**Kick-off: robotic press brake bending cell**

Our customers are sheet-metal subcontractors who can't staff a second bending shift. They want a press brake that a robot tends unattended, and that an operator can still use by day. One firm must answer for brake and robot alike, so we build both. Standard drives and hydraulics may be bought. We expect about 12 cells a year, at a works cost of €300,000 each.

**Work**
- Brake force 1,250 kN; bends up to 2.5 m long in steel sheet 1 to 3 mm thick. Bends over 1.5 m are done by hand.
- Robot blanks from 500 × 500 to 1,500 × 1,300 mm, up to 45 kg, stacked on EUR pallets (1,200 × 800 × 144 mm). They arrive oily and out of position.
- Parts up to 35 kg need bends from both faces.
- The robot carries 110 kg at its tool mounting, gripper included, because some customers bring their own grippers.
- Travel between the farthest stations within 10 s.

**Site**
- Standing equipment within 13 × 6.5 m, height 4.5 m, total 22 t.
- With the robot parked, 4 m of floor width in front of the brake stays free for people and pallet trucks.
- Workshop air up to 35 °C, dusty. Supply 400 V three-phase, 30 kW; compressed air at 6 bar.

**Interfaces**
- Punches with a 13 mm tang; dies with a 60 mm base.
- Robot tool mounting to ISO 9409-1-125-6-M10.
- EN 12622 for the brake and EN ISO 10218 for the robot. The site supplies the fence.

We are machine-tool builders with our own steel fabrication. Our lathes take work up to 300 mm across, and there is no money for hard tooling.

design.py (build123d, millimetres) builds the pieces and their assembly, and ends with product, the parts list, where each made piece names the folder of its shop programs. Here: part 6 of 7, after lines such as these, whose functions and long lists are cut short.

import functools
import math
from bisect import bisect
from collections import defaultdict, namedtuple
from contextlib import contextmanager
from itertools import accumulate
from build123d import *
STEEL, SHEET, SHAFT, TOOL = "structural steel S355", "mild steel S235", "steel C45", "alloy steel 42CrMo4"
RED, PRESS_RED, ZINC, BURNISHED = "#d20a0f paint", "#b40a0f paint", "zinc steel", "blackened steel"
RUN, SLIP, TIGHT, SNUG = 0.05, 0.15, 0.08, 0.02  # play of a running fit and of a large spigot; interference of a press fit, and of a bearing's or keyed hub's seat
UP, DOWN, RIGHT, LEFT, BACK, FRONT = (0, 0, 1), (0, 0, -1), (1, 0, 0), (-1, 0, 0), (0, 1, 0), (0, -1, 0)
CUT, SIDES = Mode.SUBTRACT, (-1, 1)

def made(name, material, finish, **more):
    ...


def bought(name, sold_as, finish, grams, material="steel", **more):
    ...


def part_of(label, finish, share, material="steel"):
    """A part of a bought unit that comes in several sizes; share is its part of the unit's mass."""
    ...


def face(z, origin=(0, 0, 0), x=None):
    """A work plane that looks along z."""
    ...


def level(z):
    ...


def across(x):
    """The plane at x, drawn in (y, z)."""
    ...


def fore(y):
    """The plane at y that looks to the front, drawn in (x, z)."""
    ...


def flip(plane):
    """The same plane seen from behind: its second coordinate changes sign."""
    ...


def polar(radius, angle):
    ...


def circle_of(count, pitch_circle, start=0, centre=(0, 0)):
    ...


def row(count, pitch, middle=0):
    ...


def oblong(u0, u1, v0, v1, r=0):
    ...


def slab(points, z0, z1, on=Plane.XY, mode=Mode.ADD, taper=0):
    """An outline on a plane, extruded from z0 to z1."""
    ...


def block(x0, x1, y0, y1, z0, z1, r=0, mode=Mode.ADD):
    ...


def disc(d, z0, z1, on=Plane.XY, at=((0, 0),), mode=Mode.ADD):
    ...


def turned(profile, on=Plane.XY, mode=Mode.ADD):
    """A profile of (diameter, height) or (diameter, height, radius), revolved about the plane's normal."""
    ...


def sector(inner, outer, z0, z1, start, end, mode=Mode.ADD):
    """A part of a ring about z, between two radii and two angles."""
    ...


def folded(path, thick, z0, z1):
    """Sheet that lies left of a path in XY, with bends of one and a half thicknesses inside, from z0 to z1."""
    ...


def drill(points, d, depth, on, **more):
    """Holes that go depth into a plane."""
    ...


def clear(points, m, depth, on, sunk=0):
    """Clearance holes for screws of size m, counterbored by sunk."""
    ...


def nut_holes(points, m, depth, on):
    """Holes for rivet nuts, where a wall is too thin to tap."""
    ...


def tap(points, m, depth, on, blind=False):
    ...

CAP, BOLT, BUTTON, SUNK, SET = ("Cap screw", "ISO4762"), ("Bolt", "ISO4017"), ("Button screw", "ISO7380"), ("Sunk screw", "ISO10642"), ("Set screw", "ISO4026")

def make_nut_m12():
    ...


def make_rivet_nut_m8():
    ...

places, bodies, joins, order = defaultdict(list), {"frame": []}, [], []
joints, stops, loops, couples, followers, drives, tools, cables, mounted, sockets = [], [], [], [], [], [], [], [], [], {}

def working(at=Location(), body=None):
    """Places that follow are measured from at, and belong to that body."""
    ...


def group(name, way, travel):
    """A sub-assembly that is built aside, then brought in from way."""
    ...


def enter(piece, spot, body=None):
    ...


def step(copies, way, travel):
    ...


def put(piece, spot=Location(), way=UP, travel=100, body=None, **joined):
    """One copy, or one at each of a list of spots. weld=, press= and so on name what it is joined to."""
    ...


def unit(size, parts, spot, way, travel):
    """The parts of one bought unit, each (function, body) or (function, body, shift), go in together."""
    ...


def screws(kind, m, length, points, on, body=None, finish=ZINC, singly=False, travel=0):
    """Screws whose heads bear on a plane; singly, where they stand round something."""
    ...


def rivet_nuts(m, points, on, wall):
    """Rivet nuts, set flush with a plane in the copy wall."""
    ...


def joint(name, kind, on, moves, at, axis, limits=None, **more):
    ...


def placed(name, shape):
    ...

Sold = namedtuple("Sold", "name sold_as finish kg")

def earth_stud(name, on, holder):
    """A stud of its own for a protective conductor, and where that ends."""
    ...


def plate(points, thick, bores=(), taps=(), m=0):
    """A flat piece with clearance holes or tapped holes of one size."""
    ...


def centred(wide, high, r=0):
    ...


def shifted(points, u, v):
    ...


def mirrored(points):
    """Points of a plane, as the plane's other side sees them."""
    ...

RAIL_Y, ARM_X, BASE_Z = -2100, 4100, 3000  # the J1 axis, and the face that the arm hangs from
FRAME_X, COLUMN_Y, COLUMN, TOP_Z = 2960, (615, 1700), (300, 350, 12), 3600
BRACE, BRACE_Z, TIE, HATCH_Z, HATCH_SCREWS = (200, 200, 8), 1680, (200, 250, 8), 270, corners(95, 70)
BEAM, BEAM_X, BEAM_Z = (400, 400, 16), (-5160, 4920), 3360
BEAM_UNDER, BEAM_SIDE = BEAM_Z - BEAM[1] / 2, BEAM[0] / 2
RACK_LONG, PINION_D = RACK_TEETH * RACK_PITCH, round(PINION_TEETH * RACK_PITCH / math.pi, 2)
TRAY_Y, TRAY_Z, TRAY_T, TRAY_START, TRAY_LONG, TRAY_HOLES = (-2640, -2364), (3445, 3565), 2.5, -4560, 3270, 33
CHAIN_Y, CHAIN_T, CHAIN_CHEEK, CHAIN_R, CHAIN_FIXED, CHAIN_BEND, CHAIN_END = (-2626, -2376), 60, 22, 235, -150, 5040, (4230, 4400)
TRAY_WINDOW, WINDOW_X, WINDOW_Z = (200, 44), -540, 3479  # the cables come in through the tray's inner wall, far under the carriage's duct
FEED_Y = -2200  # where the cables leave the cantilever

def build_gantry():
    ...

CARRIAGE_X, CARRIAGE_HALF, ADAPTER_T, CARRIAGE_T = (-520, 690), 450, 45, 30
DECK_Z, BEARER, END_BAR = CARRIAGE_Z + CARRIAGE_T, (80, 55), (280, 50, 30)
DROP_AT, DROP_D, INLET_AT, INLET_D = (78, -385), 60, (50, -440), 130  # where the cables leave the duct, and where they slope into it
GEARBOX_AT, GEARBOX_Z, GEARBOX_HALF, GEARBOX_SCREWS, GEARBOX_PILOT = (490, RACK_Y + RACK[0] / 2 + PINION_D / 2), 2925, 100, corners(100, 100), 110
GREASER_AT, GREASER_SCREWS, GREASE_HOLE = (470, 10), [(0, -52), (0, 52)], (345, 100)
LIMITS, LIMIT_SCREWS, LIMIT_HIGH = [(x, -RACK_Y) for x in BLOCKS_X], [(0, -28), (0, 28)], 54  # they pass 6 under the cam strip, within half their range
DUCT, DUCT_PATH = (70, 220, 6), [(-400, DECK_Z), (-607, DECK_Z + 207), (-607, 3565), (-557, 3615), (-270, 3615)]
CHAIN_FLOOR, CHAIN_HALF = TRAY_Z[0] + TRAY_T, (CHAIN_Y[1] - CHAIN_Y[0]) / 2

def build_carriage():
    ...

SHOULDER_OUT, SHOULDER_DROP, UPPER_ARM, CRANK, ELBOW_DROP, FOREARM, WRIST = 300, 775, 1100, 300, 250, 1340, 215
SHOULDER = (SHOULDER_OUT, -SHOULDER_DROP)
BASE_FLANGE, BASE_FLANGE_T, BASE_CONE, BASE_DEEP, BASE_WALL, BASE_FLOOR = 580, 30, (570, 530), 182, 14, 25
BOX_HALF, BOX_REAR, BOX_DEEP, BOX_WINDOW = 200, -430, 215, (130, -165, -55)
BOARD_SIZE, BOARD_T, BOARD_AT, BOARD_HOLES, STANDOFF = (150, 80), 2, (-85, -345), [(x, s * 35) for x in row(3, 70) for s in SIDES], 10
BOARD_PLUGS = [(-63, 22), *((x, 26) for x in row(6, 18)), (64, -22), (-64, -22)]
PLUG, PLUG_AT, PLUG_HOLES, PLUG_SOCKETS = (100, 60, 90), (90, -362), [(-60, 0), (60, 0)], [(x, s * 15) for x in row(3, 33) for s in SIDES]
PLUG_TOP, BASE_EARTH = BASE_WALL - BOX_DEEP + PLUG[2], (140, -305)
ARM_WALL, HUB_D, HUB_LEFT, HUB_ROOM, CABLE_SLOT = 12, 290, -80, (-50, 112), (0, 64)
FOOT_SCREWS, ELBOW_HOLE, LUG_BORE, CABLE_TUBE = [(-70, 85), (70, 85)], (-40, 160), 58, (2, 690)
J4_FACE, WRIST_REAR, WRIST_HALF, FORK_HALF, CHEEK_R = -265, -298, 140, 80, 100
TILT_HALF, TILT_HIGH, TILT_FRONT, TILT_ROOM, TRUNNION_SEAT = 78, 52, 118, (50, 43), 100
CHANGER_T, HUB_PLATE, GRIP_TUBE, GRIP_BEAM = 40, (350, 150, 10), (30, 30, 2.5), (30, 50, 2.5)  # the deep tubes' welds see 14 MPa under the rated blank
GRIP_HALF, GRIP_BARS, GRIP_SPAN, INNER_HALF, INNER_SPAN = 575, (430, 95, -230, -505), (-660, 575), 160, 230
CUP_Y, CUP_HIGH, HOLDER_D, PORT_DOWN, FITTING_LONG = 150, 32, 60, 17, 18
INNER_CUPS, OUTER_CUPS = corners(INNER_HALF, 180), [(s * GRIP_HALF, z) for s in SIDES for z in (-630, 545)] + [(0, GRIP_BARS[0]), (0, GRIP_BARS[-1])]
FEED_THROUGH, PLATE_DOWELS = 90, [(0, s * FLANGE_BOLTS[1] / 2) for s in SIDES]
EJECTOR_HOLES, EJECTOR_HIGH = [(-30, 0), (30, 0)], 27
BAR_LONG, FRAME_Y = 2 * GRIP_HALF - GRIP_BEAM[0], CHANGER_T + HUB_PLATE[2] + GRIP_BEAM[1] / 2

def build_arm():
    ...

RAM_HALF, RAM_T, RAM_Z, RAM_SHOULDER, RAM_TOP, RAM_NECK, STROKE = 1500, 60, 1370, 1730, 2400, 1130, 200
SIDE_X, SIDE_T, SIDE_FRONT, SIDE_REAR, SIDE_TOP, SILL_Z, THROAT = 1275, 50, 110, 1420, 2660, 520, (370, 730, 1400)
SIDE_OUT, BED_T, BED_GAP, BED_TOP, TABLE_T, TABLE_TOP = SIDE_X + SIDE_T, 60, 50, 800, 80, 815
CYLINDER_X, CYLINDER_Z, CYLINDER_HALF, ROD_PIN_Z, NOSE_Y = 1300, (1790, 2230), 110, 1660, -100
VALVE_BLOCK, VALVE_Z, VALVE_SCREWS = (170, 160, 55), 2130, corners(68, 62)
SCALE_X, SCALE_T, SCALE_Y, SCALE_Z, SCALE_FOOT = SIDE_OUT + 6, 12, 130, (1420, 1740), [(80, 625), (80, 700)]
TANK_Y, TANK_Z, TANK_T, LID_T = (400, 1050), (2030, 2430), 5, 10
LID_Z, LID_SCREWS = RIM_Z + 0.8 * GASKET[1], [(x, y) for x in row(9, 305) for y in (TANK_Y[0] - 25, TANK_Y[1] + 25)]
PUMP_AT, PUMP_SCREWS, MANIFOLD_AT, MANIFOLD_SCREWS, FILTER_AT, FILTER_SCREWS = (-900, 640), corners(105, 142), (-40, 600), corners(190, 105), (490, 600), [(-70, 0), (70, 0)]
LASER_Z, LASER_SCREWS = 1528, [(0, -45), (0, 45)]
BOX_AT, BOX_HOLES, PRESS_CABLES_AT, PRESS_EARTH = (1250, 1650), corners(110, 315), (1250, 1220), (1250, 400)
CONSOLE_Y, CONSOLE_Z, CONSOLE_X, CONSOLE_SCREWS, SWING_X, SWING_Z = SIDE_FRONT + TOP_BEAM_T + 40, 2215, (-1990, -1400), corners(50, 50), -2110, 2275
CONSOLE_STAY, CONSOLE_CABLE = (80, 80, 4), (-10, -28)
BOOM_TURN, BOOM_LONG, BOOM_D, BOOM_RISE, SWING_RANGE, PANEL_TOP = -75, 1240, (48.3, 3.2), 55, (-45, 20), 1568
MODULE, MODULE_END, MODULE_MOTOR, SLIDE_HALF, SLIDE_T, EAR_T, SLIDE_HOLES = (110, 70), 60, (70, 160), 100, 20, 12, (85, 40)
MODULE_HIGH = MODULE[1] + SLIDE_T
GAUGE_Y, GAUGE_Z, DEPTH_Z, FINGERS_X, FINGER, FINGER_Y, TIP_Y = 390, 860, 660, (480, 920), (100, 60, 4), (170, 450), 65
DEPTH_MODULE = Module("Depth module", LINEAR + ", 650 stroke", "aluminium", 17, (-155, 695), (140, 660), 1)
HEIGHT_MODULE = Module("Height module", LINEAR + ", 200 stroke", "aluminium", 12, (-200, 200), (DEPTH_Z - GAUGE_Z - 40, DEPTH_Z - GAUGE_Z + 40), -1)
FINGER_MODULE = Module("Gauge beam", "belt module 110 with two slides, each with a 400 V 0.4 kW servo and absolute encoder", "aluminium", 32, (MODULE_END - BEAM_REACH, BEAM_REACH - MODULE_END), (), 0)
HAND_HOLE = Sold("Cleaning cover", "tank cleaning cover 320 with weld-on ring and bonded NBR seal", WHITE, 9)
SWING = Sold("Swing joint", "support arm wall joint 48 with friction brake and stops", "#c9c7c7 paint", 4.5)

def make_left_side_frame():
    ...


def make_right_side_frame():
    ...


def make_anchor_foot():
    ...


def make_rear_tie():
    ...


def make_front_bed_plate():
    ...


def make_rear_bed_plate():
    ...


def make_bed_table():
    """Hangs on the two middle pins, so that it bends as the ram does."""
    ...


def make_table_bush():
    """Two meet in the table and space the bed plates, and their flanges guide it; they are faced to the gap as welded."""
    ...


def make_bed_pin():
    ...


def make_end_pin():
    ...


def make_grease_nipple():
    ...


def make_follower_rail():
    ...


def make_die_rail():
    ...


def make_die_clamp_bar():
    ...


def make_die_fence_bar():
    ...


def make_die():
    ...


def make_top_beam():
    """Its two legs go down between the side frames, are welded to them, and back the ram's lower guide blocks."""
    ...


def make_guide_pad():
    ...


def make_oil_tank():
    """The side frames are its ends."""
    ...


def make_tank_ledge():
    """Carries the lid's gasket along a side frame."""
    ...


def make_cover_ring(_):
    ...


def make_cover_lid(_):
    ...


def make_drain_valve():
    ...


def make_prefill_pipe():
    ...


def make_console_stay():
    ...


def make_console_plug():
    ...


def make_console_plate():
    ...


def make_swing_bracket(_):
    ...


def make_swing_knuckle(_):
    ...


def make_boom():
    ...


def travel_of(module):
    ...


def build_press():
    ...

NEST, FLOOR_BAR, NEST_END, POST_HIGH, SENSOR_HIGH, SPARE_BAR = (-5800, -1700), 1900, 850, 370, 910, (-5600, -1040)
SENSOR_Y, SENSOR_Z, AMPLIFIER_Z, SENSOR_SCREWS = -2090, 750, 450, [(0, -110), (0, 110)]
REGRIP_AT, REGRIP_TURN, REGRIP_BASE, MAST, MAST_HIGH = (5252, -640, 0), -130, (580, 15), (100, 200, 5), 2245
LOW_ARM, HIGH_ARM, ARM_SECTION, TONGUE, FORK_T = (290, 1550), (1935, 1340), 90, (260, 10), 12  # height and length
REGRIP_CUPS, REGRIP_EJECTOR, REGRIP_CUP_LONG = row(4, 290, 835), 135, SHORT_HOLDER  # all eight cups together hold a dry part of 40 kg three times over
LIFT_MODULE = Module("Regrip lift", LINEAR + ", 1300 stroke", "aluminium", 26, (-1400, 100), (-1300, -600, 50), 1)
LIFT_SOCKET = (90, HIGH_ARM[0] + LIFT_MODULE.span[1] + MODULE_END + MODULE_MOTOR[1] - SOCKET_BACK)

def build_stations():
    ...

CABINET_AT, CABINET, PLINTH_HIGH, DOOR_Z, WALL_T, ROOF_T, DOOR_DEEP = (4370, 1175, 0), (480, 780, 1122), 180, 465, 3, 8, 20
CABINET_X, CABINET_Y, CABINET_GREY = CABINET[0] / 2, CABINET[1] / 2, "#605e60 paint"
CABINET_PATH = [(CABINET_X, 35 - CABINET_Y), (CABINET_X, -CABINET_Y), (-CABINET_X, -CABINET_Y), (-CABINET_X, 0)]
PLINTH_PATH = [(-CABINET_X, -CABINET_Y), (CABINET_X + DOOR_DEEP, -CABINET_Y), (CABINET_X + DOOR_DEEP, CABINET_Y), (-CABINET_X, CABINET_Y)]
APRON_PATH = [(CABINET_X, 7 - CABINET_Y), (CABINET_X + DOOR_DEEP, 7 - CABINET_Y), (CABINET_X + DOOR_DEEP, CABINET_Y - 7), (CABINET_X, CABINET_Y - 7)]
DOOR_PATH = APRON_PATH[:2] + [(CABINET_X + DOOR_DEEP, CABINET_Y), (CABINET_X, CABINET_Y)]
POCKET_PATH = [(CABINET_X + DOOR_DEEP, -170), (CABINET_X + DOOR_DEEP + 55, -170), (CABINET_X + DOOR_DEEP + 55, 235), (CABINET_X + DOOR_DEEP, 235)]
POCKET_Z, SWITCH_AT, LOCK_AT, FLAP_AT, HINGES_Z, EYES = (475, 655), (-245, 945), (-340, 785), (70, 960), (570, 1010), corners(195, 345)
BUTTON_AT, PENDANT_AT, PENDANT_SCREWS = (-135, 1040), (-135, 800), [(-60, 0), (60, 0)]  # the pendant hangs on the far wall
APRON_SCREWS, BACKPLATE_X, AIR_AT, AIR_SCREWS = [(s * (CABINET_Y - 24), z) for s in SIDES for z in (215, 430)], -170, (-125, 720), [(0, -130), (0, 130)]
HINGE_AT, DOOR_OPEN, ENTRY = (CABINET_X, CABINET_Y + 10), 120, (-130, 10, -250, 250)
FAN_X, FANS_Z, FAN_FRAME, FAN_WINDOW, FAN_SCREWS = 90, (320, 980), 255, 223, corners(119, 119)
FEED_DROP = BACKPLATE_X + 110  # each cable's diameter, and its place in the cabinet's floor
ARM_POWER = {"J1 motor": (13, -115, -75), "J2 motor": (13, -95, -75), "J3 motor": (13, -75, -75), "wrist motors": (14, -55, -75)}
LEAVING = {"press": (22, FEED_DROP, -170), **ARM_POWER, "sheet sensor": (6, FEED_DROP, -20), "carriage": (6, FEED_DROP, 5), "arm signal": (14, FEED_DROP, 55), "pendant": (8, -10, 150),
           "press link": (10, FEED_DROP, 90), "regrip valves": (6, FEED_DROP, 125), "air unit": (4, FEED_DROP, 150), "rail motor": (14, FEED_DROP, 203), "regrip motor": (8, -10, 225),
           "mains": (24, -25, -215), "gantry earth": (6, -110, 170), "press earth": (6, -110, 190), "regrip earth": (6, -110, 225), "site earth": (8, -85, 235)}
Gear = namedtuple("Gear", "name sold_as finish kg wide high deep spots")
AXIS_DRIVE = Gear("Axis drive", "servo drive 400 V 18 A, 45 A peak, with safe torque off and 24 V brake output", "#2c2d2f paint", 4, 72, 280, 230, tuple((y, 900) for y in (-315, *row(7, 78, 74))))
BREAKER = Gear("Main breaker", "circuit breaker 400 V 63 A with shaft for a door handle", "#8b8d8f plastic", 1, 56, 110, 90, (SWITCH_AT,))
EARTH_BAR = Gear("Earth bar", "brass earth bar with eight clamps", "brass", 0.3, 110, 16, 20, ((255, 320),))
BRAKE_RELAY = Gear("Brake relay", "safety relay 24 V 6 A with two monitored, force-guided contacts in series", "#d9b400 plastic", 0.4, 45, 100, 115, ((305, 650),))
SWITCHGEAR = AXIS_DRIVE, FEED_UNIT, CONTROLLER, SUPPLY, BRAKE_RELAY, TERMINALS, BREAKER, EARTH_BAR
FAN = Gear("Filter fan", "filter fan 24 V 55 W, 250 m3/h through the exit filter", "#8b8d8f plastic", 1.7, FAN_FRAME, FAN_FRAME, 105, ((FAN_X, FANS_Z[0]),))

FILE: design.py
OUTLET = Gear("Exit filter", "exit filter 255", "#8b8d8f plastic", 0.5, FAN_FRAME, FAN_FRAME, 15, ((FAN_X, FANS_Z[1]),))
HINGE = Sold("Door hinge", "weld-on hinge 16 x 80 with a stop at 120 degrees", BURNISHED, 0.12)
HANDLE = Sold("Main handle", "lockable door handle for the main breaker, with detents and a square socket 8, which keeps the door shut while on", "black plastic", 0.25)
PENDANT = Sold("Teach pendant", "teach pendant 24 V with two-channel stop button, three-position enabling switch, 20 m of cable and wall holder", "#3c4040 plastic", 2)
LOCK = Sold("Door lock", "quarter-turn lock 22 with double-bit insert and friction brake", "chrome", 0.09)


@made("Plinth", SHEET, "#c4c2c4 paint")
def make_plinth():
    with BuildPart() as plinth:
        folded(PLINTH_PATH, WALL_T, 0, PLINTH_HIGH - WALL_T)
    return plinth.part


@made("Cabinet floor", SHEET, CABINET_GREY)
def make_cabinet_floor():
    with BuildPart() as flat:
        plate(oblong(-CABINET_X, CABINET_X + DOOR_DEEP, -CABINET_Y, CABINET_Y, 8), WALL_T)
        slab(oblong(*ENTRY, 20), 0, WALL_T, mode=CUT)
    return flat.part


@bought("Cable entry", "push-in cable entry plate 140 x 500, which seals and grips each cable", "black rubber", 900, "rubber EPDM")
def make_cable_entry():
    x0, x1, y0, y1 = ENTRY
    with BuildPart() as entry:
        slab(oblong(x0 - 6, x1 + 6, y0 - 6, y1 + 6, 26), 0, 6)
        slab(oblong(x0 - 0.4, x1 + 0.4, y0 - 0.4, y1 + 0.4, 20.4), -12, 0)
        for d, *at in LEAVING.values():
            disc(d + 0.4, -12, 6, at=[tuple(at)], mode=CUT)
    return entry.part


def cabinet_half(side):
    """A side wall with half of the back. Both meet in the middle of the back."""
    with BuildPart() as wall:
        folded(cabinet_path(side), WALL_T, PLINTH_HIGH, CABINET[2])
        if side < 0:
            nut_holes(shifted(AIR_SCREWS, *AIR_AT), 6, WALL_T, fore(-CABINET_Y))
        else:
            nut_holes(shifted(PENDANT_SCREWS, *PENDANT_AT), 6, WALL_T, fore(CABINET_Y - WALL_T))
        for z in FANS_Z * (side > 0):
            slab(shifted(centred(FAN_WINDOW, FAN_WINDOW, 12), FAN_X, z), 0, WALL_T, fore(CABINET_Y), CUT)
            clear(shifted(FAN_SCREWS, FAN_X, z), 4, WALL_T, fore(CABINET_Y - WALL_T))
    return wall.part


def cabinet_path(side):
    return mirrored(CABINET_PATH) if side > 0 else CABINET_PATH[::-1]


@made("Near cabinet wall", SHEET, "#2c2b2d paint")
def make_near_cabinet_wall():
    return cabinet_half(-1)


@made("Far cabinet wall", SHEET, "#2c2b2d paint")
def make_far_cabinet_wall():
    return cabinet_half(1)


@made("Cabinet roof", SHEET, "#8a888a paint")
def make_cabinet_roof():
    with BuildPart() as flat:
        plate(oblong(-CABINET_X, CABINET_X + DOOR_DEEP, -CABINET_Y, CABINET_Y, 8), ROOF_T, EYES, m=12)
    return flat.part


@bought("Eye bolt", "eye bolt DIN 580 M12", ZINC, 180, threads=[{"male": True, "d": 12, "pitch": 1.75, "from": [0, 0, 0], "to": [0, 0, -20]}])
def make_eye_bolt():
    with BuildPart() as eye:
        turned([(0, -20), (12, -20), (12, 0), (30, 0), (26, 10), (0, 10)])
        with Locations(Plane.YZ * Pos(0, 29)):
            Torus(21, 6)
    return eye.part


@part_of("frame", None, 1, "ABS V0")
def make_filter_frame(fan):
    with BuildPart() as frame:
        slab(centred(FAN_FRAME, FAN_FRAME, 4), 0, 14)
        slab(centred(FAN_WINDOW - 1, FAN_WINDOW - 1, 12), -fan.deep, 0)
        for y in row(15, 13):
            block(-100, 100, y - 3.5, y + 3.5, -fan.deep, 14, mode=CUT)
        tap(FAN_SCREWS, 4, 10, flip(Plane.XY), blind=True)
    return frame.part


@bought("Weld spacer", "weld-on threaded spacer M5 x 17", ZINC, 12)
def make_weld_spacer():
    long = DOOR_DEEP - WALL_T
    with BuildPart() as spacer:
        disc(16, 0, long)
        tap([(0, 0)], 5, long, level(long))
    return spacer.part


def gear_screws(gear):
    return [(0, s * (gear.high / 2 + 12)) for s in SIDES]


def back_plate_screws():
    return [p for gear in SWITCHGEAR for spot in gear.spots for p in shifted(gear_screws(gear), *spot)]


@made("Back plate", "galvanised steel DX51D", "galvanised steel")
def make_back_plate():
    with BuildPart() as flat:
        plate(oblong(WALL_T - CABINET_Y, CABINET_Y - WALL_T, PLINTH_HIGH + 60, CABINET[2] - 30), WALL_T)
        nut_holes(back_plate_screws(), 5, WALL_T, level(WALL_T))
    return flat.part


@part_of("module", None, 1, "aluminium")
def make_switchgear(gear):
    with BuildPart() as case:
        block(-gear.wide / 2, gear.wide / 2, -gear.high / 2, gear.high / 2, 0, gear.deep, 3)
        block(-15, 15, -gear.high / 2 - 22, gear.high / 2 + 22, 0, 3, 4)
        if gear is BREAKER:
            turned(breaker_journal(2 * RUN), mode=CUT)
        clear(gear_screws(gear), 5, 3, level(3))
    return case.part


def breaker_journal(grow=0):
    deep = BREAKER.deep
    return [(0, deep - 40 - grow / 2), (20 + grow, deep - 40 - grow / 2), (20 + grow, deep - 30 + grow / 2), (14 + grow, deep - 30 + grow / 2), (14 + grow, deep), (0, deep)]


@part_of("shaft", ZINC, 0.17)
def make_breaker_shaft(gear):
    with BuildPart() as shaft:
        turned(breaker_journal())
        slab(centred(8, 8), gear.deep, CABINET_X + DOOR_DEEP - 12 - BACKPLATE_X)
    return shaft.part


@made("Cabinet apron", SHEET, "#4c4a4c paint")
def make_cabinet_apron():
    with BuildPart() as apron:
        folded(APRON_PATH, WALL_T, PLINTH_HIGH + 2, DOOR_Z - 2)
        clear(APRON_SCREWS, 5, WALL_T, across(CABINET_X + DOOR_DEEP))
    return apron.part


@made("Cabinet door", SHEET, CABINET_GREY)
def make_cabinet_door():
    front = across(CABINET_X + DOOR_DEEP)
    with BuildPart() as door:
        folded(DOOR_PATH, WALL_T, DOOR_Z + 2, CABINET[2] - 3)
        drill([SWITCH_AT, LOCK_AT, BUTTON_AT], 22.5, WALL_T, front)
    return door.part


@made("Service flap", SHEET, "#6a686a paint")
def make_service_flap():
    with BuildPart() as flat:
        plate(centred(290, 200, 6), WALL_T)
        disc(30, 0, WALL_T, at=[(0, 65)], mode=CUT)
    return flat.part


@made("Drawing pocket", SHEET, "#747274 paint")
def make_drawing_pocket():
    with BuildPart() as pocket:
        folded(POCKET_PATH, 2, *POCKET_Z)
        slab([(-140, POCKET_Z[1]), (32, POCKET_Z[1] - 45, 300), (205, POCKET_Z[1])], 0, -2, across(POCKET_PATH[1][0]), CUT)
    return pocket.part


@made("Pocket floor", SHEET, "#747274 paint")
def make_pocket_floor():
    with BuildPart() as flat:
        plate([(*p, 5) for p in POCKET_PATH], 2)
    return flat.part


def hinge_pin(grow=0):
    return [(0, 0), (8 + grow, 0), (8 + grow, 26 - grow / 2), (11 + grow, 26 - grow / 2), (11 + grow, 30 + grow), (0, 30 + grow)]


@part_of("pin leaf", None, 0.55)
def make_hinge_pin_leaf(_):
    stop = Plane((0, 0, 0), (*polar(1, DOOR_OPEN), 0), UP)
    with BuildPart() as leaf:
        disc(16, -40, 0)
        turned(hinge_pin())
        block(-20, 0, -10, -5, -40, 0)
        slab(oblong(5, 14, -5, 0), -8, 0, stop)
        slab(oblong(9, 14, -5, 0), 0, 10, stop)
    return leaf.part


@part_of("door leaf", None, 0.45)
def make_hinge_door_leaf(_):
    with BuildPart() as leaf:
        disc(16, 0, 40)
        block(0, 14, -10, -5, 0, 40)
        turned(hinge_pin(2 * RUN), mode=CUT)
    return leaf.part


def panel_thread(male, start, end):
    return [{"male": male, "d": 22, "pitch": 1.5, "from": [0, 0, start], "to": [0, 0, end]}]


@bought("Panel nut", "ring nut M22 x 1.5", ZINC, 12, threads=panel_thread(False, 0, 6))
def make_panel_nut():
    with BuildPart() as nut:
        slab(circle_of(6, 31), 0, 6)
        disc(22, 0, 6, mode=CUT)
    return nut.part


@bought("Main handle", HANDLE.sold_as, HANDLE.finish, 130, "PA6-GF30", threads=panel_thread(True, 0, -14))
def make_main_handle():
    with BuildPart() as switch:
        block(-36, 36, -36, 36, 0, 8, 8)
        disc(22, -14, 0)
        turned([(0, -14), (17.1, -14), (17.1, 2 - RUN), (24.1, 2 - RUN), (24.1, 6 + RUN), (17.1, 6 + RUN), (17.1, 8), (0, 8)], mode=CUT)
        sector(11, 20.1, 2 - RUN, 6 + RUN, -15, 105, CUT)
    return switch.part

@bought("Main handle knob", HANDLE.sold_as, HANDLE.finish, 120, "PA6-GF30")
def make_main_knob():
    """Its socket slides over the breaker's square shaft as the door shuts."""
    with BuildPart() as knob:
        turned([(0, -22), (17, -22), (17, 2), (24, 2), (24, 6), (17, 6), (17, 8.5), (62, 8.5), (62, 26, 2), (0, 26)])
        block(-8, 8, -34, 34, 26, 45, 4)
        sector(11, 20, 2, 6, -15, 15)
        slab(centred(8.8, 8.8), -22, -9, mode=CUT)
        turned([(0, -22), (15, -22), (8, -19), (0, -19)], mode=CUT)
    return knob.part


@bought("Stop button", "emergency stop button 22 with two positive-opening contacts", "red plastic", 70, "PC", threads=panel_thread(True, 0, -14))
def make_stop_button():
    with BuildPart() as button:
        turned([(0, -45), (21, -45), (21, -14), (22, -14), (22, 0), (30, 0), (30, 14), (40, 16), (40, 26, 5), (0, 28)])
    return button.part


@part_of("holder", "#8b8d8f paint", 0.3)
def make_pendant_holder(_):
    with BuildPart() as holder:
        block(-100, 100, -130, 15, 0, 3, 6)
        block(-100, 100, -130, -50, 3, 64, 6)
        block(-96, 96, -126, 0, 3, 60, 3, CUT)
        disc(20, 120, 135, Plane.XZ, [(0, 34)], CUT)
        clear(PENDANT_SCREWS, 6, 3, level(3))
    return holder.part


@part_of("case", None, 0.7, "PC-ABS")
def make_pendant_case(_):
    with BuildPart() as case:
        block(-95, 95, -126, 170, 9, 59, 25)
        block(-70, 70, 0, 110, 57, 59, 4, CUT)
        turned([(0, 59), (28, 59), (28, 70), (40, 72), (40, 82, 5), (0, 84)], Plane((58, 140, 0)))
    return case.part


CAM_SEAT = -DOOR_DEEP - WALL_T
LOCK_LONG = -CAM_SEAT - RUN


@bought("Door lock housing", LOCK.sold_as, LOCK.finish, 50, "zinc", threads=panel_thread(True, 0, -LOCK_LONG))
def make_lock_housing():
    with BuildPart() as lock:
        turned([(12.1, -LOCK_LONG), (22, -LOCK_LONG), (22, 0), (30, 0), (28, 5), (16, 5), (16, -4), (12.1, -4)])
        sector(5, 8.1, -16.1, -9.9, -15, 105, CUT)
    return lock.part


@bought("Door lock spindle", LOCK.sold_as, LOCK.finish, 20, "zinc")
def make_lock_spindle():
    with BuildPart() as spindle:
        turned([(0, CAM_SEAT), (12, CAM_SEAT), (12, RUN - 4), (15, RUN - 4), (15, -1), (0, -1)])
        block(-4, 4, -1.5, 1.5, -1, 4)
        sector(5, 8, -16, -10, -15, 15)
        slab(centred(8, 8), CAM_SEAT, CAM_SEAT - 2.5)
        tap([(0, 0)], 5, 9, flip(level(CAM_SEAT - 2.5)), blind=True)
    return spindle.part


@bought("Lock cam", "lock cam 35 with square hole 8", ZINC, 18)
def make_lock_cam():
    with BuildPart() as cam:
        block(-35, 9, -9, 9, CAM_SEAT - 3, CAM_SEAT, 4)
        slab(centred(8.1, 8.1), CAM_SEAT, CAM_SEAT - 3, mode=CUT)
    return cam.part


@bought("Air unit", "filter regulator 6 bar with 24 V dump valve", "#cfd3c0 plastic", 1300, "PA6-GF30")
def make_air_unit():
    with BuildPart() as air:
        block(-30, 30, -142, 142, 0, 4, 6)
        block(-40, 40, -20, 115, 4, 90, 8)
        disc(56, 20, 118, Plane.XZ, [(0, 50)])
        clear(AIR_SCREWS, 6, 4, level(4))
    return air.part


def fit_filter(fan):
    (x, z), = fan.spots
    unit(fan, [(make_filter_frame, "frame")], face(BACK, (x, CABINET_Y, z)), BACK, fan.deep + 30)
    screws(CAP, 4, 12, shifted(FAN_SCREWS, x, z), fore(CABINET_Y - WALL_T))


def build_cabinet():
    front = CABINET_X + DOOR_DEEP
    with working(CABINET_AT):
        mounted.append(plinth := put(make_plinth))  # it stands free, and would tip at 17 degrees with its door open
        floor = put(make_cabinet_floor, level(PLINTH_HIGH - WALL_T), weld=plinth)
        near = put(make_near_cabinet_wall, weld=floor)
        far = put(make_far_cabinet_wall, weld=[floor, near])
        for wall, spots in ((near, APRON_SCREWS[:2]), (far, APRON_SCREWS[2:])):
            put(make_weld_spacer, [face(RIGHT, (CABINET_X, *p)) for p in spots], RIGHT, weld=wall)
        back = put(make_back_plate, across(BACKPLATE_X - WALL_T), travel=1000, weld=[near, far])
        rivet_nuts(5, back_plate_screws(), across(BACKPLATE_X), back)
        with group("roof", UP, 100):
            put(make_cabinet_roof, level(CABINET[2]), weld=[near, far])
            put(make_eye_bolt, [(*p, CABINET[2] + ROOF_T) for p in EYES])
            put(make_nut_m12, [face(DOWN, (*p, CABINET[2])) for p in EYES], DOWN, 30)
        hinges = [unit(HINGE, [(make_hinge_pin_leaf, "frame"), (make_hinge_door_leaf, "door")], (*HINGE_AT, z), BACK, 50) for z in HINGES_Z]
        put(make_cable_entry, level(PLINTH_HIGH), travel=30, press=floor)
        fit_filter(OUTLET)
        for gear in SWITCHGEAR:
            for y, z in gear.spots:
                unit(gear, [(make_switchgear, "frame")] + [(make_breaker_shaft, "breaker")] * (gear is BREAKER), seat := face(RIGHT, (BACKPLATE_X, y, z)), RIGHT, 500)
                screws(BUTTON, 5, 16, gear_screws(gear), seat.offset(3))
        fit_filter(FAN)
        put(make_cabinet_apron, way=RIGHT)
        screws(BUTTON, 5, 12, APRON_SCREWS, across(front), finish=BURNISHED)
        with working(body="door"), group("door", RIGHT, 200):
            door = put(make_cabinet_door)
            put(make_service_flap, face(RIGHT, (front, *FLAP_AT)), RIGHT, weld=door)
            pocket = put(make_drawing_pocket, way=RIGHT, weld=door)
            put(make_pocket_floor, level(POCKET_Z[0] - 2), RIGHT, weld=pocket)
            earth_stud("door earth", face(LEFT, (front - WALL_T, CABINET_Y - 130, 540)), door)
            handle = [enter(make_main_handle, spindle := face(RIGHT, (front, *SWITCH_AT))), enter(make_main_knob, spindle, "main switch")]
            step(handle, RIGHT, 40)
            put(make_stop_button, face(RIGHT, (front, *BUTTON_AT)), RIGHT, 60)
            lock = [enter(make_lock_housing, keyhole := face(RIGHT, (front, *LOCK_AT))), enter(make_lock_spindle, keyhole, "door lock")]
            step(lock, RIGHT, 40)
            put(make_panel_nut, [face(LEFT, (front - WALL_T, *at)) for at in (SWITCH_AT, LOCK_AT, BUTTON_AT)], LEFT)
        joins.extend([leaf, holder, "weld"] for pair in hinges for leaf, holder in zip(pair, (far, door)))
        joint("door", "hinge", "frame", "door", (*HINGE_AT, HINGES_Z[0] + 15), UP, (0, DOOR_OPEN), holds_by="hand", after={"main switch": 90, "door lock": 90})
        joint("main switch", "hinge", "door", "main switch", (front - 5, *SWITCH_AT), RIGHT, (0, 90), holds_by=handle)  # on as drawn, off at 90
        joint("breaker", "hinge", "frame", "breaker", (BACKPLATE_X + BREAKER.deep - 15, *SWITCH_AT), RIGHT)
        followers.append({"joint": "breaker", "between": ["Main breaker shaft-1", handle[1]], "pushed": True})
        stops.extend({"joint": "main switch", "at": end, "between": handle} for end in (0, 90))
        put(make_lock_cam, keyhole, LEFT, 10, "door lock")
        screws(BUTTON, 5, 8, [(0, 0)], flip(keyhole.offset(CAM_SEAT - 3)), "door lock")
        joint("door lock", "hinge", "door", "door lock", (front - 8, *LOCK_AT), RIGHT, (0, 90), holds_by=lock)
        stops.extend({"joint": "door lock", "at": end, "between": lock} for end in (0, 90))
        stops.extend([{"joint": "door", "at": 0, "between": [door, near]}, {"joint": "door", "at": DOOR_OPEN, "between": hinges[0]}])
        seat = face(FRONT, (AIR_AT[0], -CABINET_Y, AIR_AT[1]))
        rivet_nuts(6, AIR_SCREWS, seat, near)
        put(make_air_unit, seat, FRONT)
        screws(BUTTON, 6, 16, AIR_SCREWS, seat.offset(4))
        seat = face(BACK, (PENDANT_AT[0], CABINET_Y, PENDANT_AT[1]), LEFT)
        rivet_nuts(6, PENDANT_SCREWS, seat, far)
        unit(PENDANT, [(make_pendant_holder, "frame")], seat, BACK, 80)
        screws(BUTTON, 6, 16, PENDANT_SCREWS, seat.offset(3))
        unit(PENDANT, [(make_pendant_case, "frame")], seat, UP, 100)


# ================================================================ cables and hoses
STRIP_X, GEAR_FOOT, ON_FLOOR, AIR_PORTS_Z = BACKPLATE_X + 35, 290, 14, AIR_AT[1] + 50
AIR_LINE, VACUUM_LINE, EARTH_WIRE = "#2a5fb0 plastic", "#c9c7c7 plastic", "#7aa020 plastic"
HOSE_END = HOLDER_D / 2 + 8  # from a cup's axis to the bottom of its fitting


def unit_way(a, b):
    return (b - a).normalized()


def lay(d, way, finish="black rubber"):
    """A cable along the corners of a way of (body, point), bent to four diameters where there is room."""
    points = [Vector(p) for _, p in way]
    ways = [unit_way(a, b) for a, b in zip(points, points[1:])]
    through = [(way[0][0], points[0], ways[0])]
    for k, (before, after) in enumerate(zip(ways, ways[1:]), 1):
        room = 0.49 * min((points[k] - points[k - 1]).length * (1 + (k == 1)), (points[k + 1] - points[k]).length * (1 + (k == len(ways) - 1)))
        back = min(4 * d * math.tan(math.radians(before.get_angle(after)) / 2), room)
        through += [(way[k][0], points[k] - before * back, before), (way[k][0], points[k] + after * back, after)] if back > 2 else [(way[k][0], points[k], after)]
    through.append((way[-1][0], points[-1], ways[-1]))
    cables.append({"d": d, "finish": finish, "through": [[body, [round(v, 1) for v in p], [round(v, 3) for v in u]] for body, p, u in through]})


def beside(way, u, v, wide=None):
    """The way of one cable of a bundle, which lies u and v off its middle; wide is the way that u points at its start."""
    points = [Vector(p) for _, p in way]
    ways = [unit_way(a, b) for a, b in zip(points, points[1:])]
    start = Plane((0, 0, 0), x_dir=wide, z_dir=ways[0])
    off, moved = start.x_dir * u + start.y_dir * v, []
    for (body, _), p, before, after in zip(way, points, [ways[0], *ways], [*ways, ways[-1]]):
        middle = (before + after).normalized()
        moved.append((body, p + off - before * (off.dot(middle) / before.dot(middle))))
        off -= middle * (2 * off.dot(middle))
    return moved


def via(body, *points, origin=(0, 0, 0)):
    return [(body, Vector(origin) + Vector(p)) for p in points]


def into(rotor, lead=50):
    """The last stretch to a motor's socket, or to an earth stud."""
    body, at, way = sockets[rotor]
    return via(body, Vector(at) - Vector(way) * lead, at)


def in_cabinet(*points):
    return via("frame", *points, origin=CABINET_AT)


def lay_out(name, onward, inside=(), low=ON_FLOOR, finish="black rubber"):
    """A cable that leaves the cabinet by its own hole in the floor."""
    d, x, y = LEAVING[name]
    lay(d, in_cabinet(*(inside or [(x, y, GEAR_FOOT)]), (x, y, low), (-CABINET_X - 40, y, low)) + onward, finish)


def wire_rail():
    """From the cabinet, up the right front column, along the cantilever and the beam, down behind the tray and in through its wall, and through the chain to the arm's base. The lines lie four wide and two high."""
    base, column, chain_y = (ARM_X, RAIL_Y, BASE_Z), (FRAME_X, COLUMN_Y[0], 0), sum(CHAIN_Y) / 2
    low, high, feed = CHAIN_FLOOR + CHAIN_T / 2, DUCT_PATH[-1][1] + DUCT[0] / 2 + CHAIN_T / 2, TOP_Z + COLUMN[1] / 2 - 90
    on_beam, behind, pitch = BEAM_Z + BEAM[1] / 2 + 17, (RAIL_Y - BEAM_SIDE + TRAY_Y[1]) / 2 + 1, 14.5
    loop = [(CHAIN_BEND + u, chain_y, low + CHAIN_R + v) for u, v in (polar(CHAIN_R * 1.02, a) for a in range(-75, 110, 30))]
    way = (via("frame", (-600, 0, 40), (-800, 0, 140), (FRAME_X - CABINET_AT[0], 0, 140), origin=CABINET_AT) + via("frame", (0, 360, 140), (0, 360, HATCH_Z + 80), (0, 0, HATCH_Z + 80), (0, 0, feed), origin=column)
           + via("frame", (FRAME_X, FEED_Y, feed), (FRAME_X - 260, FEED_Y, feed), (FRAME_X - 680, FEED_Y, on_beam), (WINDOW_X + 1100, FEED_Y, on_beam), (WINDOW_X + 800, behind, on_beam), (WINDOW_X + 600, behind, on_beam),
                 (WINDOW_X + 280, behind, WINDOW_Z), (WINDOW_X - 20, behind, WINDOW_Z), (WINDOW_X - 20, chain_y, WINDOW_Z), (CHAIN_FIXED + 100, chain_y, low))
           + via("carriage", *loop, (CHAIN_END[1], chain_y, high), (CHAIN_END[0] + 50, chain_y, high), (ARM_X + INLET_AT[0], chain_y, high - 14)))
    (riser_y, riser_low), (_, riser_high), x_in, x_out = *DUCT_PATH[1:3], INLET_AT[0], DROP_AT[0] + pitch / 2
    duct = via("carriage", (x_in, INLET_AT[1] - 63, DUCT_PATH[-1][1]), (x_in, *DUCT_PATH[3]), (x_in, riser_y, riser_high), (x_in, riser_y, riser_high - 80), (x_out, riser_y, riser_low + 80), (x_out, riser_y, riser_low),
               (x_out, DROP_AT[1], DECK_Z), (x_out, DROP_AT[1], BASE_Z - 5), origin=(ARM_X, RAIL_Y, 0))
    lines = [beside(way + duct[:1], u, v, FRONT)[:-1] + beside(duct, u, v, LEFT) for u in row(4, pitch)[::-1] for v in row(2, pitch)]
    to_base = [line + via("carriage", (x, y, PLUG_TOP + 40), (x, y, PLUG_TOP), origin=base) for line, (x, y) in zip(lines, shifted(PLUG_SOCKETS, *PLUG_AT))]
    for k, (name, (_, x, y)) in enumerate(ARM_POWER.items()):
        strip = BACKPLATE_X + 8 + pitch * k
        lay_out(name, to_base[k], [(strip, y, 700), (strip, y, 480), (x, y, 330)], 85 - 15 * k)
    lay_out("arm signal", to_base[4], low=40)
    outlet, side_exit = -CABINET_Y - 35, (DROP_AT[0] + 40, -485)
    lay(10, in_cabinet((AIR_AT[0] - 40, outlet, AIR_PORTS_Z), (-220, outlet, AIR_PORTS_Z), (-220, outlet, 40), (-450, outlet, 40)) + to_base[5], AIR_LINE)
    to_motor = via("carriage", (*side_exit, 154), (420, -485, 154), (800, -485, 15), (800, 60, 15), origin=base) + into("rail rotor", 60)
    lay_out("rail motor", lines[6][:-2] + to_motor, [(FEED_DROP, LEAVING["rail motor"][2], 760)], 40)
    (left, y), (right, _), (x, greaser_y) = *LIMITS, GREASER_AT
    lay_out("carriage", lines[7][:-2] + via("carriage", (*side_exit, 169), (300, -485, 169), (300, -400, 145), (300, -250, 145), (300, -200, 100), (300, y, 100), (right - 20, y, 100), origin=base), low=40)
    lay(4, via("carriage", (right - 20, y + 12, 90), (left + 20, y + 12, 90), origin=base))
    lay(4, via("carriage", (right + 20, y, 100), (CARRIAGE_X[1] + 15, y, 100), (CARRIAGE_X[1] + 15, y, 10), (x + 90, greaser_y, 10), (x + 32, greaser_y, 10), origin=base))
    pinion = GEARBOX_AT[0] - PINION_D / 2  # the grease pipe ends at the pinion's teeth
    lay(6, via("carriage", (x - 32, greaser_y, 10), (GREASE_HOLE[0], greaser_y, 10), (*GREASE_HOLE, 10), (*GREASE_HOLE, 95), (pinion - 60, GEARBOX_AT[1], 95), (pinion - 25, GEARBOX_AT[1], 125), (pinion, GEARBOX_AT[1], 125), origin=base), "steel")


def wire_arm():
    """From the base connector through J1, the upper arm, the forearm and J4; each cable leaves the bundle for its motor."""
    base = Vector(ARM_X, RAIL_Y, BASE_Z)
    shoulder = base + Vector(0, *SHOULDER)
    elbow = shoulder - Vector(0, 0, UPPER_ARM)
    wrist = elbow + Vector(0, FOREARM, -ELBOW_DROP)
    slot, left = sum(CABLE_SLOT) / 2, -WRIST_HALF - 18
    stages = [via("carriage", *((PLUG_AT[0] - 22, PLUG_AT[1] + PLUG[1] / 2 + u, PLUG_TOP - 23) for u in (0, 18)), (30, -200, -70), (0, 0, -60), (0, 0, -190), origin=base) + via("turret", (0, 0, -300), (0, 0, -420), (0, 130, -450), origin=base),
              via("turret", (slot, -90, 230), origin=shoulder) + via("upper arm", (slot, 0, 0), (slot, 0, -850), (0, 0, -1000), origin=shoulder) + via("forearm", (0, 0, 0), origin=elbow),
              via("forearm", (*ELBOW_HOLE, -40), (*ELBOW_HOLE, -ELBOW_DROP), (0, 330, -ELBOW_DROP), (0, FOREARM - 420, -ELBOW_DROP), origin=elbow) + via("wrist", (0, -262, 0), (-45, -205, 0), origin=wrist),
              via("wrist", (left, -190, 0), (left, 0, 0), (-110, 0, 0), origin=wrist)]
    way, ends = sum(stages, []), list(accumulate(map(len, stages)))
    # The gripper's hose and lead take one and a half turns round the wrist, and so follow J6; they are drawn as one bow
    gap = 5 - TILT_ROOM[0]  # between the J6 motor and its housing, where the lines rise from the trunnion to the window

    def around(y, z):
        return (via("hand", (gap, y, 0), (gap, y, 68 - z), (gap - 5, 85, 68 - z), (-66 + z, 150, 60), origin=wrist)
                + via("flange", (-42, 205 + 2 * y, 82), (30, 215 + 2 * y, 88), (FEED_THROUGH + z, WRIST + CHANGER_T / 4, 62), (FEED_THROUGH + z, WRIST + CHANGER_T / 4, 20), origin=wrist))
    tails = [(14, (-19, 0), 0, via("turret", (-110, 120, -560), origin=base) + into("J1 rotor", 90)),
             (14, (14, 13), 0, via("turret", (80, 215, -445), (240, 215, -445), origin=base) + into("J2 rotor", 70)),
             (14, (14, -13), 0, via("turret", (-80, 215, -445), (-280, 215, -445), origin=base) + into("J3 rotor", 70)),
             (8, (-4, 12), 1, into("J4 rotor")), (8, (-6, -3), 2, via("wrist", (-45, -182, 105), origin=wrist) + into("J5 rotor", 46)),
             (8, (2, -4), 3, via("hand", (gap, -7, -4), (gap, -7, 54), (-56, -7, 92), (-40, -5, 112), (-16, -2, 112), origin=wrist) + into("J6 rotor", 52))]
    for d, off, stage, tail in tails:
        lay(d, beside(way, *off)[:ends[stage]] + tail)
    lay(6, beside(way, 5, 3) + around(1, -4), AIR_LINE)
    lay(5, beside(way, -1, 3.5) + around(7, 4))
    floor = BASE_WALL - BOX_DEEP + STANDOFF + BOARD_T
    for k, (x, y) in enumerate(shifted(BOARD_PLUGS, *BOARD_AT)):  # 24 V, six brakes, the drives' release signals, and the feedback
        start, z = PLUG_AT[1] + 10 * (k % 2) - 5, PLUG_TOP - 8 - 7 * (k // 2)
        lay(4, via("carriage", (PLUG_AT[0] - PLUG[0] / 2, start, z), (PLUG_AT[0] - PLUG[0] / 2 - 25, start, z), (x, y, z), (x, y, floor + 7), origin=base))
    floor, x = BASE_WALL - BOX_DEEP, BASE_EARTH[0] - 20
    lay(4, via("carriage", (x, PLUG_AT[1] + PLUG[1] / 2, floor + 70), (x, BASE_EARTH[1], floor + 70), (*BASE_EARTH, floor + 35), (*BASE_EARTH, floor + 3), origin=base), EARTH_WIRE)
    flange = wrist + Vector(0, WRIST, 0)
    seat, over, port = CHANGER_T + HUB_PLATE[2], FRAME_Y + GRIP_BEAM[1] / 2 + 12, CUP_Y - PORT_DOWN
    for d, z, finish in ((6, -4, AIR_LINE), (5, 4, "black rubber")):  # from the changer's tool side to the ejector
        lay(d, via("flange", (FEED_THROUGH, CHANGER_T, z), (FEED_THROUGH, seat + 16, z), (40, seat + 16, z), origin=flange), finish)
    for x, z in INNER_CUPS + OUTER_CUPS:  # from the ejector to each cup
        inward, bar = -1 if x >= 0 else 1, GRIP_BARS[1 if z > 0 else 2]
        out = (math.copysign({0: 0, INNER_HALF: 8, GRIP_HALF: 16}[abs(x)], x), math.copysign(14, z))
        along = [(-inward * 85, over, bar), (x + inward * 95, over, bar)] * (abs(x) == GRIP_HALF)
        lay(6, via("flange", (out[0], seat + EJECTOR_HIGH, out[1]), (out[0], over, out[1]), *along, (x + inward * 95, port, z), (x + inward * HOSE_END, port, z), origin=flange), VACUUM_LINE)


def wire_press():
    hole = via("frame", (SIDE_OUT + 65, BOX_AT[0], BOX_AT[1] - 295), (SIDE_OUT + 65, *PRESS_CABLES_AT), (SIDE_X - 70, *PRESS_CABLES_AT))
    lid, up = LID_Z + LID_T, via("frame", (SIDE_X - 70, PRESS_CABLES_AT[0], LID_Z + 120))
    lay(16, beside(hole + up, -14, 0) + via("frame", (PUMP_AT[0], PRESS_CABLES_AT[0], lid + 145), (PUMP_AT[0], PUMP_AT[1] + 185, lid + 145)))
    for k, x in enumerate(row(4, 105, MANIFOLD_AT[0])):
        lay(6, beside(hole + up, 7 * k - 12, 17) + via("frame", (x, 900, lid + 345), (x, MANIFOLD_AT[1] - 75, lid + 345)))
    rear = via("frame", (SIDE_X - 70, SIDE_REAR - 30, 420))
    for side in SIDES:
        cross = via("frame", (side * (SIDE_X - 200), SIDE_REAR - 30, 300)) if side < 0 else []
        x, end = side * (SIDE_X - 40), GAUGE_Y + DEPTH_MODULE.span[1] + MODULE_END + MODULE_MOTOR[1]
        lay(8, beside(hole + rear, 12, 6 * side) + cross + via("frame", (x, end - 30, 480), (x, end - 30, DEPTH_Z - MODULE_MOTOR[0] / 2)))
        x, end = side * (SIDE_X - MODULE_HIGH - 40), GAUGE_Z + HEIGHT_MODULE.span[0] - MODULE_END - MODULE_MOTOR[1]
        lay(8, beside(hole + rear, 3, 5 * side) + cross + via("frame", (x, 1090, 300), (x, 1090, 60)) + via("gauge", (x, GAUGE_Y, 60), (x, GAUGE_Y, end)))
        x, end = side * (FINGER_MODULE.span[1] - 125), GAUGE_Z - MODULE[1] / 2 - MODULE_MOTOR[1]
        lay(8, beside(hole + rear, -5, 12 * side) + cross + via("frame", (x, 1090, 300), (x, 1090, 60)) + via("gauge beam", (x, GAUGE_Y, 160), (x, GAUGE_Y, end)))
        over, port = SIDE_TOP + 45, VALVE_Z + VALVE_BLOCK[1] / 2
        for d, off in ((22, -55), (14, -20), (6, 55)):  # press and return hoses, and the holding valves' lead
            x, block_x, z = side * (CYLINDER_X - 120 + off), MANIFOLD_AT[0] + side * 215, lid + 190 + off
            start = via("frame", (block_x, MANIFOLD_AT[1] - 45, z), (block_x + side * 120, MANIFOLD_AT[1] - 45, z), (block_x + side * 150, 330, over)) if d > 6 else beside(hole + up, 21, 10 * side) + via("frame", (SIDE_X - 90, 900, over), *[(x + 60, 900, over)] * (side < 0), (x - side * 60, 400, over))
            lay(d, start + via("frame", (x, 330, over), (x, -CYLINDER_HALF - 30, over), (side * (CYLINDER_X + off), -CYLINDER_HALF - 30, port + 120), (side * (CYLINDER_X + off), -CYLINDER_HALF - 30, port)))
        across_to = via("frame", (side * (SIDE_X - 70), PRESS_CABLES_AT[0], 1100)) if side < 0 else []
        lay(6, beside(hole, 20, 4 * side) + across_to + via("frame", (side * (SIDE_X - 70), 250, 1200), (side * (SIDE_OUT + 80), 250, 1200)) + via("ram", (side * (RAM_HALF + 150), 250, LASER_Z - 155), (side * (RAM_HALF + 150), 70 - side * 30, LASER_Z - 155)))
        lead = side * (SCALE_X + SCALE_T + 15)  # to the scale, through the throat
        lay(6, beside(hole, 12, -14 + 4 * side) + across_to + via("frame", (side * (SIDE_X - 70), 200, 1280), (lead, 200, 1280), (lead, SCALE_Y + 60, SCALE_Z[0] + 40), (lead, SCALE_Y + 18, SCALE_Z[0] + 40)))
    lay(22, via("frame", (PUMP_AT[0] + 520, PUMP_AT[1], lid + 145), (MANIFOLD_AT[0] - 215, PUMP_AT[1], lid + 145)))
    lay(28, via("frame", (MANIFOLD_AT[0] + 215, FILTER_AT[1] + 15, lid + 70), (FILTER_AT[0] - 53, FILTER_AT[1] + 15, lid + 70)))
    far = Vector(SWING_X, CONSOLE_Y, 0) + Vector(*polar(BOOM_LONG, BOOM_TURN))
    (y, z), = shifted([CONSOLE_CABLE], CONSOLE_Y, CONSOLE_Z)
    lay(8, beside(hole, -2, -20) + via("frame", (125 - SIDE_X, PRESS_CABLES_AT[0], 1950), (125 - SIDE_X, y, 1950), (125 - SIDE_X, y, z),
        (CONSOLE_X[1], y, z), (CONSOLE_X[1] - 50, y, z), (CONSOLE_X[0] + 100, CONSOLE_Y, CONSOLE_Z), (SWING_X, CONSOLE_Y, CONSOLE_Z))
        + via("console", (SWING_X, CONSOLE_Y, SWING_Z + BOOM_RISE), far + Vector(0, 0, SWING_Z + BOOM_RISE), far + Vector(0, 0, PANEL_TOP - 40)))


def to_earth_bar(name, clamp):
    """From a clamp of the earth bar to a hole in the cabinet's floor."""
    (_, x, y), ((middle, z),) = LEAVING[name], EARTH_BAR.spots
    at = row(8, 14, middle)[clamp]
    return [(BACKPLATE_X + EARTH_BAR.deep, at, z), (x, at, z), (x, at, z - 50), (x, y, 215)]

def wire_floor():
    """Mains and air in, and from the cabinet to the press and the double sheet sensor. The site lays floor ducts over these runs; none is drawn"""
    (d, x, y), site, inlet = LEAVING["mains"], -700, -CABINET_Y - 50
    lay(d, in_cabinet((site, y, ON_FLOOR), (x, y, ON_FLOOR), (x, y, 262), (130, y, 262), (130, SWITCH_AT[0], 800), (BACKPLATE_X + 45, SWITCH_AT[0], 800), (BACKPLATE_X + 45, SWITCH_AT[0], SWITCH_AT[1] - BREAKER.high / 2)))
    lay_out("site earth", in_cabinet((site, LEAVING["site earth"][2], ON_FLOOR)), to_earth_bar("site earth", 3), finish=EARTH_WIRE)
    lay(12, in_cabinet((site, inlet, ON_FLOOR), (-20, inlet, ON_FLOOR), (-20, inlet, AIR_PORTS_Z), (AIR_AT[0] + 40, inlet, AIR_PORTS_Z)), AIR_LINE)
    lay_out("air unit", in_cabinet((-CABINET_X - 40, inlet + 30, 70), (-CABINET_X - 40, inlet + 30, AIR_AT[1] + 160), (AIR_AT[0], inlet + 30, AIR_AT[1] + 160), (AIR_AT[0], inlet + 30, AIR_AT[1] + 115)), low=70)
    for name in ("press", "press link"):
        y = LEAVING[name][2]
        lay_out(name, via("frame", (3500, 1200 + y / 3, ON_FLOOR), (SIDE_OUT + 65, 1340 + y / 6, ON_FLOOR), (SIDE_OUT + 65, 1340 + y / 6, BOX_AT[1] - 295)))
    lay_out("press earth", via("frame", (3500, 1275, ON_FLOOR), (1500, 1275, ON_FLOOR), (1450, *PRESS_EARTH), (SIDE_OUT + 8, *PRESS_EARTH)), to_earth_bar("press earth", 1), finish=EARTH_WIRE)
    lay_out("gantry earth", via("frame", (3500, 1260, 80), (FRAME_X + 50, 1100, 80), (FRAME_X + 50, 1050, 190), (FRAME_X + 50, 900, 190)) + into("gantry earth", 45), to_earth_bar("gantry earth", 0), 80, EARTH_WIRE)
    post, behind = NEST[0] - 90, [(x, y, ON_FLOOR) for x, y in ((3500, 1190), (1700, 1250), (1500, 1500), (-1500, 1500), (-1700, 1200), (-6050, 1200), (-6050, -2200))]
    lay_out("sheet sensor", via("frame", *behind, (post, -2200, 100), (post, -2200, AMPLIFIER_Z - 98)))
    lay(6, via("frame", (post, -2200, AMPLIFIER_Z + 98), (post, -2200, SENSOR_Z), (post + 100, -2200, SENSOR_Z), (post + 100, SENSOR_Y - 45, SENSOR_Z)))


def wire_regrip():
    """The lift's motor, and each arm's ejector with its cups. Hose and lead hang from the middle of the mast to the high arm."""
    def on_stand(body, *points):
        return via(body, *((Pos(*REGRIP_AT) * Rot(Z=REGRIP_TURN) * Pos(*p)).position for p in points))

    def across_floor(x, y):
        return in_cabinet((x, -700, ON_FLOOR)) + on_stand("frame", (-450, y, ON_FLOOR), (-300, y, 30))
    flank, side, port = -MAST[1] / 2 - 5, -ARM_SECTION / 2 - EJECTOR_HIGH / 2, PORT_DOWN - ARM_SECTION / 2 - REGRIP_CUP_LONG
    (plug, top), (_, x, y), drive = LIFT_SOCKET, LEAVING["regrip motor"], AXIS_DRIVE.spots[-1][0]
    lay_out("regrip motor", in_cabinet((-420, y, 100)) + across_floor(-420, flank) + on_stand("frame", (-30, flank, 30), (-30, flank, top - 300), (-30, flank - 30, top - 200), (-30, flank - 30, top), (plug, flank - 30, top), (plug, -MODULE_MOTOR[0] / 2, top)), [(x, drive, 760), (x, drive, 700), (x, y, 620)], 100)
    lay_out("regrip earth", in_cabinet((-450, y, 115)) + across_floor(-450, -180) + on_stand("frame", (0, -180, 30)) + into("regrip earth", 64), to_earth_bar("regrip earth", 2), 115, EARTH_WIRE)
    arms = [("frame", MAST[0] / 2 + FORK_T, LOW_ARM[0]), ("regrip", MAST[0] / 2 + MODULE_HIGH + FORK_T, HIGH_ARM[0])]
    (low_x, low_z), (high_x, high_z) = ((x + REGRIP_EJECTOR, z) for _, x, z in arms)
    for d, y, off, finish in ((6, -130, -10, "black rubber"), (8, -145, 10, AIR_LINE)):
        to_low = on_stand("frame", (90, y, 30), (90, y, low_z + off), (90, side, low_z + off), (low_x - 40, side, low_z + off))
        if finish is AIR_LINE:
            outlet = -CABINET_Y - 68
            lay(d, in_cabinet((AIR_AT[0] - 40, outlet, AIR_PORTS_Z), (-250, outlet, AIR_PORTS_Z), (-250, outlet, ON_FLOOR)) + across_floor(-250, y) + to_low, finish)
        else:
            lay_out("regrip valves", in_cabinet((-390, LEAVING["regrip valves"][2], 85)) + across_floor(-390, y) + to_low, low=85)
        lay(d, on_stand("frame", (low_x + off, side, low_z + 22), (low_x + off, side, low_z + 90), (0, y, low_z + 250), (0, y, high_z + travel_of(LIFT_MODULE)[0] / 2))
            + on_stand("regrip", (high_x - 110, y, high_z + off), (high_x - 110, side, high_z + off), (high_x - 40, side, high_z + off)), finish)
    for body, x, z in arms:
        start = x + REGRIP_EJECTOR + 40
        for u, rise in zip(REGRIP_CUPS, (0, 38, -38, 57)):
            past = [(start + 30, side, z + rise / 3), (start + 90, side, z + rise), (x + u - 190, side, z + rise)] * bool(rise)
            lay(6, on_stand(body, (start, side, z + rise / 3), *past, (x + u - 110, port, z), (x + u - HOSE_END, port, z)), VACUUM_LINE)


def wire_cabinet():
    """From the breaker to the feed, the link and the bus from drive to drive, the motor leads to the terminal strip, 24 V, the fan, and the door's earth."""
    def link(d, *points):
        lay(d, in_cabinet(*points))
    spots, top, foot, y = [y for y, _ in AXIS_DRIVE.spots], 1040, 760, SWITCH_AT[0] + 20
    link(14, (BACKPLATE_X + 45, y, SWITCH_AT[1] + BREAKER.high / 2), (BACKPLATE_X + 45, y, top + 30), (0, y, top + 30), (0, y, 670))
    for a, b in zip(spots, spots[1:]):
        link(8, (30, a + 6, top), (30, a + 6, top + 45), (30, b - 6, top + 45), (30, b - 6, top))
    for k, y in enumerate(spots[:6]):
        link(13 if k < 3 else 8, (STRIP_X, y + 15, foot), (STRIP_X, y + 15, 730))
    link(12, (20, spots[0], 670), (20, spots[0], foot))
    link(5, (0, spots[4], 670), (0, spots[4], foot))
    link(6, (70, -150, 350), (110, -150, 350), (110, 270, 350), (-90, 270, 350), (-90, 270, 405))
    link(6, (-90, 215, 480), (-90, 175, 480))
    (y, z), = BRAKE_RELAY.spots
    link(5, (-100, y, 555), (-100, y, z - BRAKE_RELAY.high / 2))
    link(6, (-80, y - BRAKE_RELAY.wide / 2, z), (-80, 175, z))
    lay(5, in_cabinet((30, 150, 600), (130, 150, 600), (130, CABINET_Y - 90, 600), (CABINET_X - 30, CABINET_Y - 90, 700)) + via("door", (CABINET_X - 30, CABINET_Y - 90, BUTTON_AT[1]), (CABINET_X - 60, BUTTON_AT[0] + 60, BUTTON_AT[1]),
        (CABINET_X - 60, *BUTTON_AT), (CABINET_X + DOOR_DEEP - 45, *BUTTON_AT), origin=CABINET_AT))
    (x, z), hang = PENDANT_AT, CABINET_Y + 34  # the pendant's cable lies in a coil on the floor, which is left off
    lay_out("pendant", in_cabinet((-CABINET_X - 120, 250, 130), (-CABINET_X - 60, hang, 130), (x, hang, 130), (x, hang, z - 126)), low=130)
    link(4, (-40, 280, 500), (FAN_X, 280, 500), (FAN_X, CABINET_Y - 28, 500), (FAN_X, CABINET_Y - 28, FANS_Z[0] + FAN_WINDOW / 2))
    (_, y, z), hinge = (clamp := to_earth_bar("site earth", 7)[0]), (CABINET_X - 30, CABINET_Y - 70)
    lay(6, in_cabinet(clamp, (-30, y, z), (-30, y, 465), (150, y, 465), (150, y, 880), (*hinge, 880)) + via("door", (*hinge, 540), origin=CABINET_AT) + into("door earth", 45), EARTH_WIRE)


def build_wiring():
    wire_cabinet()
    wire_rail()
    wire_arm()
    wire_press()
    wire_floor()
    wire_regrip()


if __name__ == "__main__":
    build_press()
    build_gantry()
    build_carriage()
    build_arm()
    build_stations()
    build_cabinet()
    build_wiring()
    assembly = Compound(children=[
        *placed("Left side frame", make_left_side_frame()),  # Left side frame
        *placed("Right side frame", make_right_side_frame()),  # Right side frame
        *placed("Rear tie", make_rear_tie()),  # Rear tie
        *placed("Oil tank", make_oil_tank()),  # Oil tank
        *placed("Top beam", make_top_beam()),  # Top beam
        *placed("Prefill pipe", make_prefill_pipe()),  # Prefill pipe
        *placed("Guide pad", make_guide_pad()),  # Guide pad
        *placed("Rivet nut M8", make_rivet_nut_m8()),  # Rivet nut M8
        *placed("Drain valve", make_drain_valve()),  # Drain valve
        *placed("Cleaning cover ring", make_cover_ring(HAND_HOLE)),  # Cleaning cover ring
        *placed("Cleaning cover lid", make_cover_lid(HAND_HOLE)),  # Cleaning cover lid
        *placed("Rear bed plate", make_rear_bed_plate()),  # Rear bed plate
        *placed("Front bed plate", make_front_bed_plate()),  # Front bed plate
        *placed("Anchor foot", make_anchor_foot()),  # Anchor foot
        *placed("Tank ledge", make_tank_ledge()),  # Tank ledge
        *placed("Bed table", make_bed_table()),  # Bed table
        *placed("Die rail", make_die_rail()),  # Die rail
        *placed("Table bush", make_table_bush()),  # Table bush
        *placed("Bed pin", make_bed_pin()),  # Bed pin
        *placed("End pin", make_end_pin()),  # End pin
        *placed("Grease nipple", make_grease_nipple()),  # Grease nipple
        *placed("Follower rail", make_follower_rail()),  # Follower rail
        *placed("Die", make_die()),  # Die
        *placed("Die fence bar", make_die_fence_bar()),  # Die fence bar
        *placed("Die clamp bar", make_die_clamp_bar()),  # Die clamp bar
        *placed("Console stay", make_console_stay()),  # Console stay
        *placed("Console plate", make_console_plate()),  # Console plate
        *placed("Console plug", make_console_plug()),  # Console plug
        *placed("Swing joint bracket", make_swing_bracket(SWING)),  # Swing joint bracket
        *placed("Swing joint knuckle", make_swing_knuckle(SWING)),  # Swing joint knuckle
        *placed("Boom", make_boom()),  # Boom
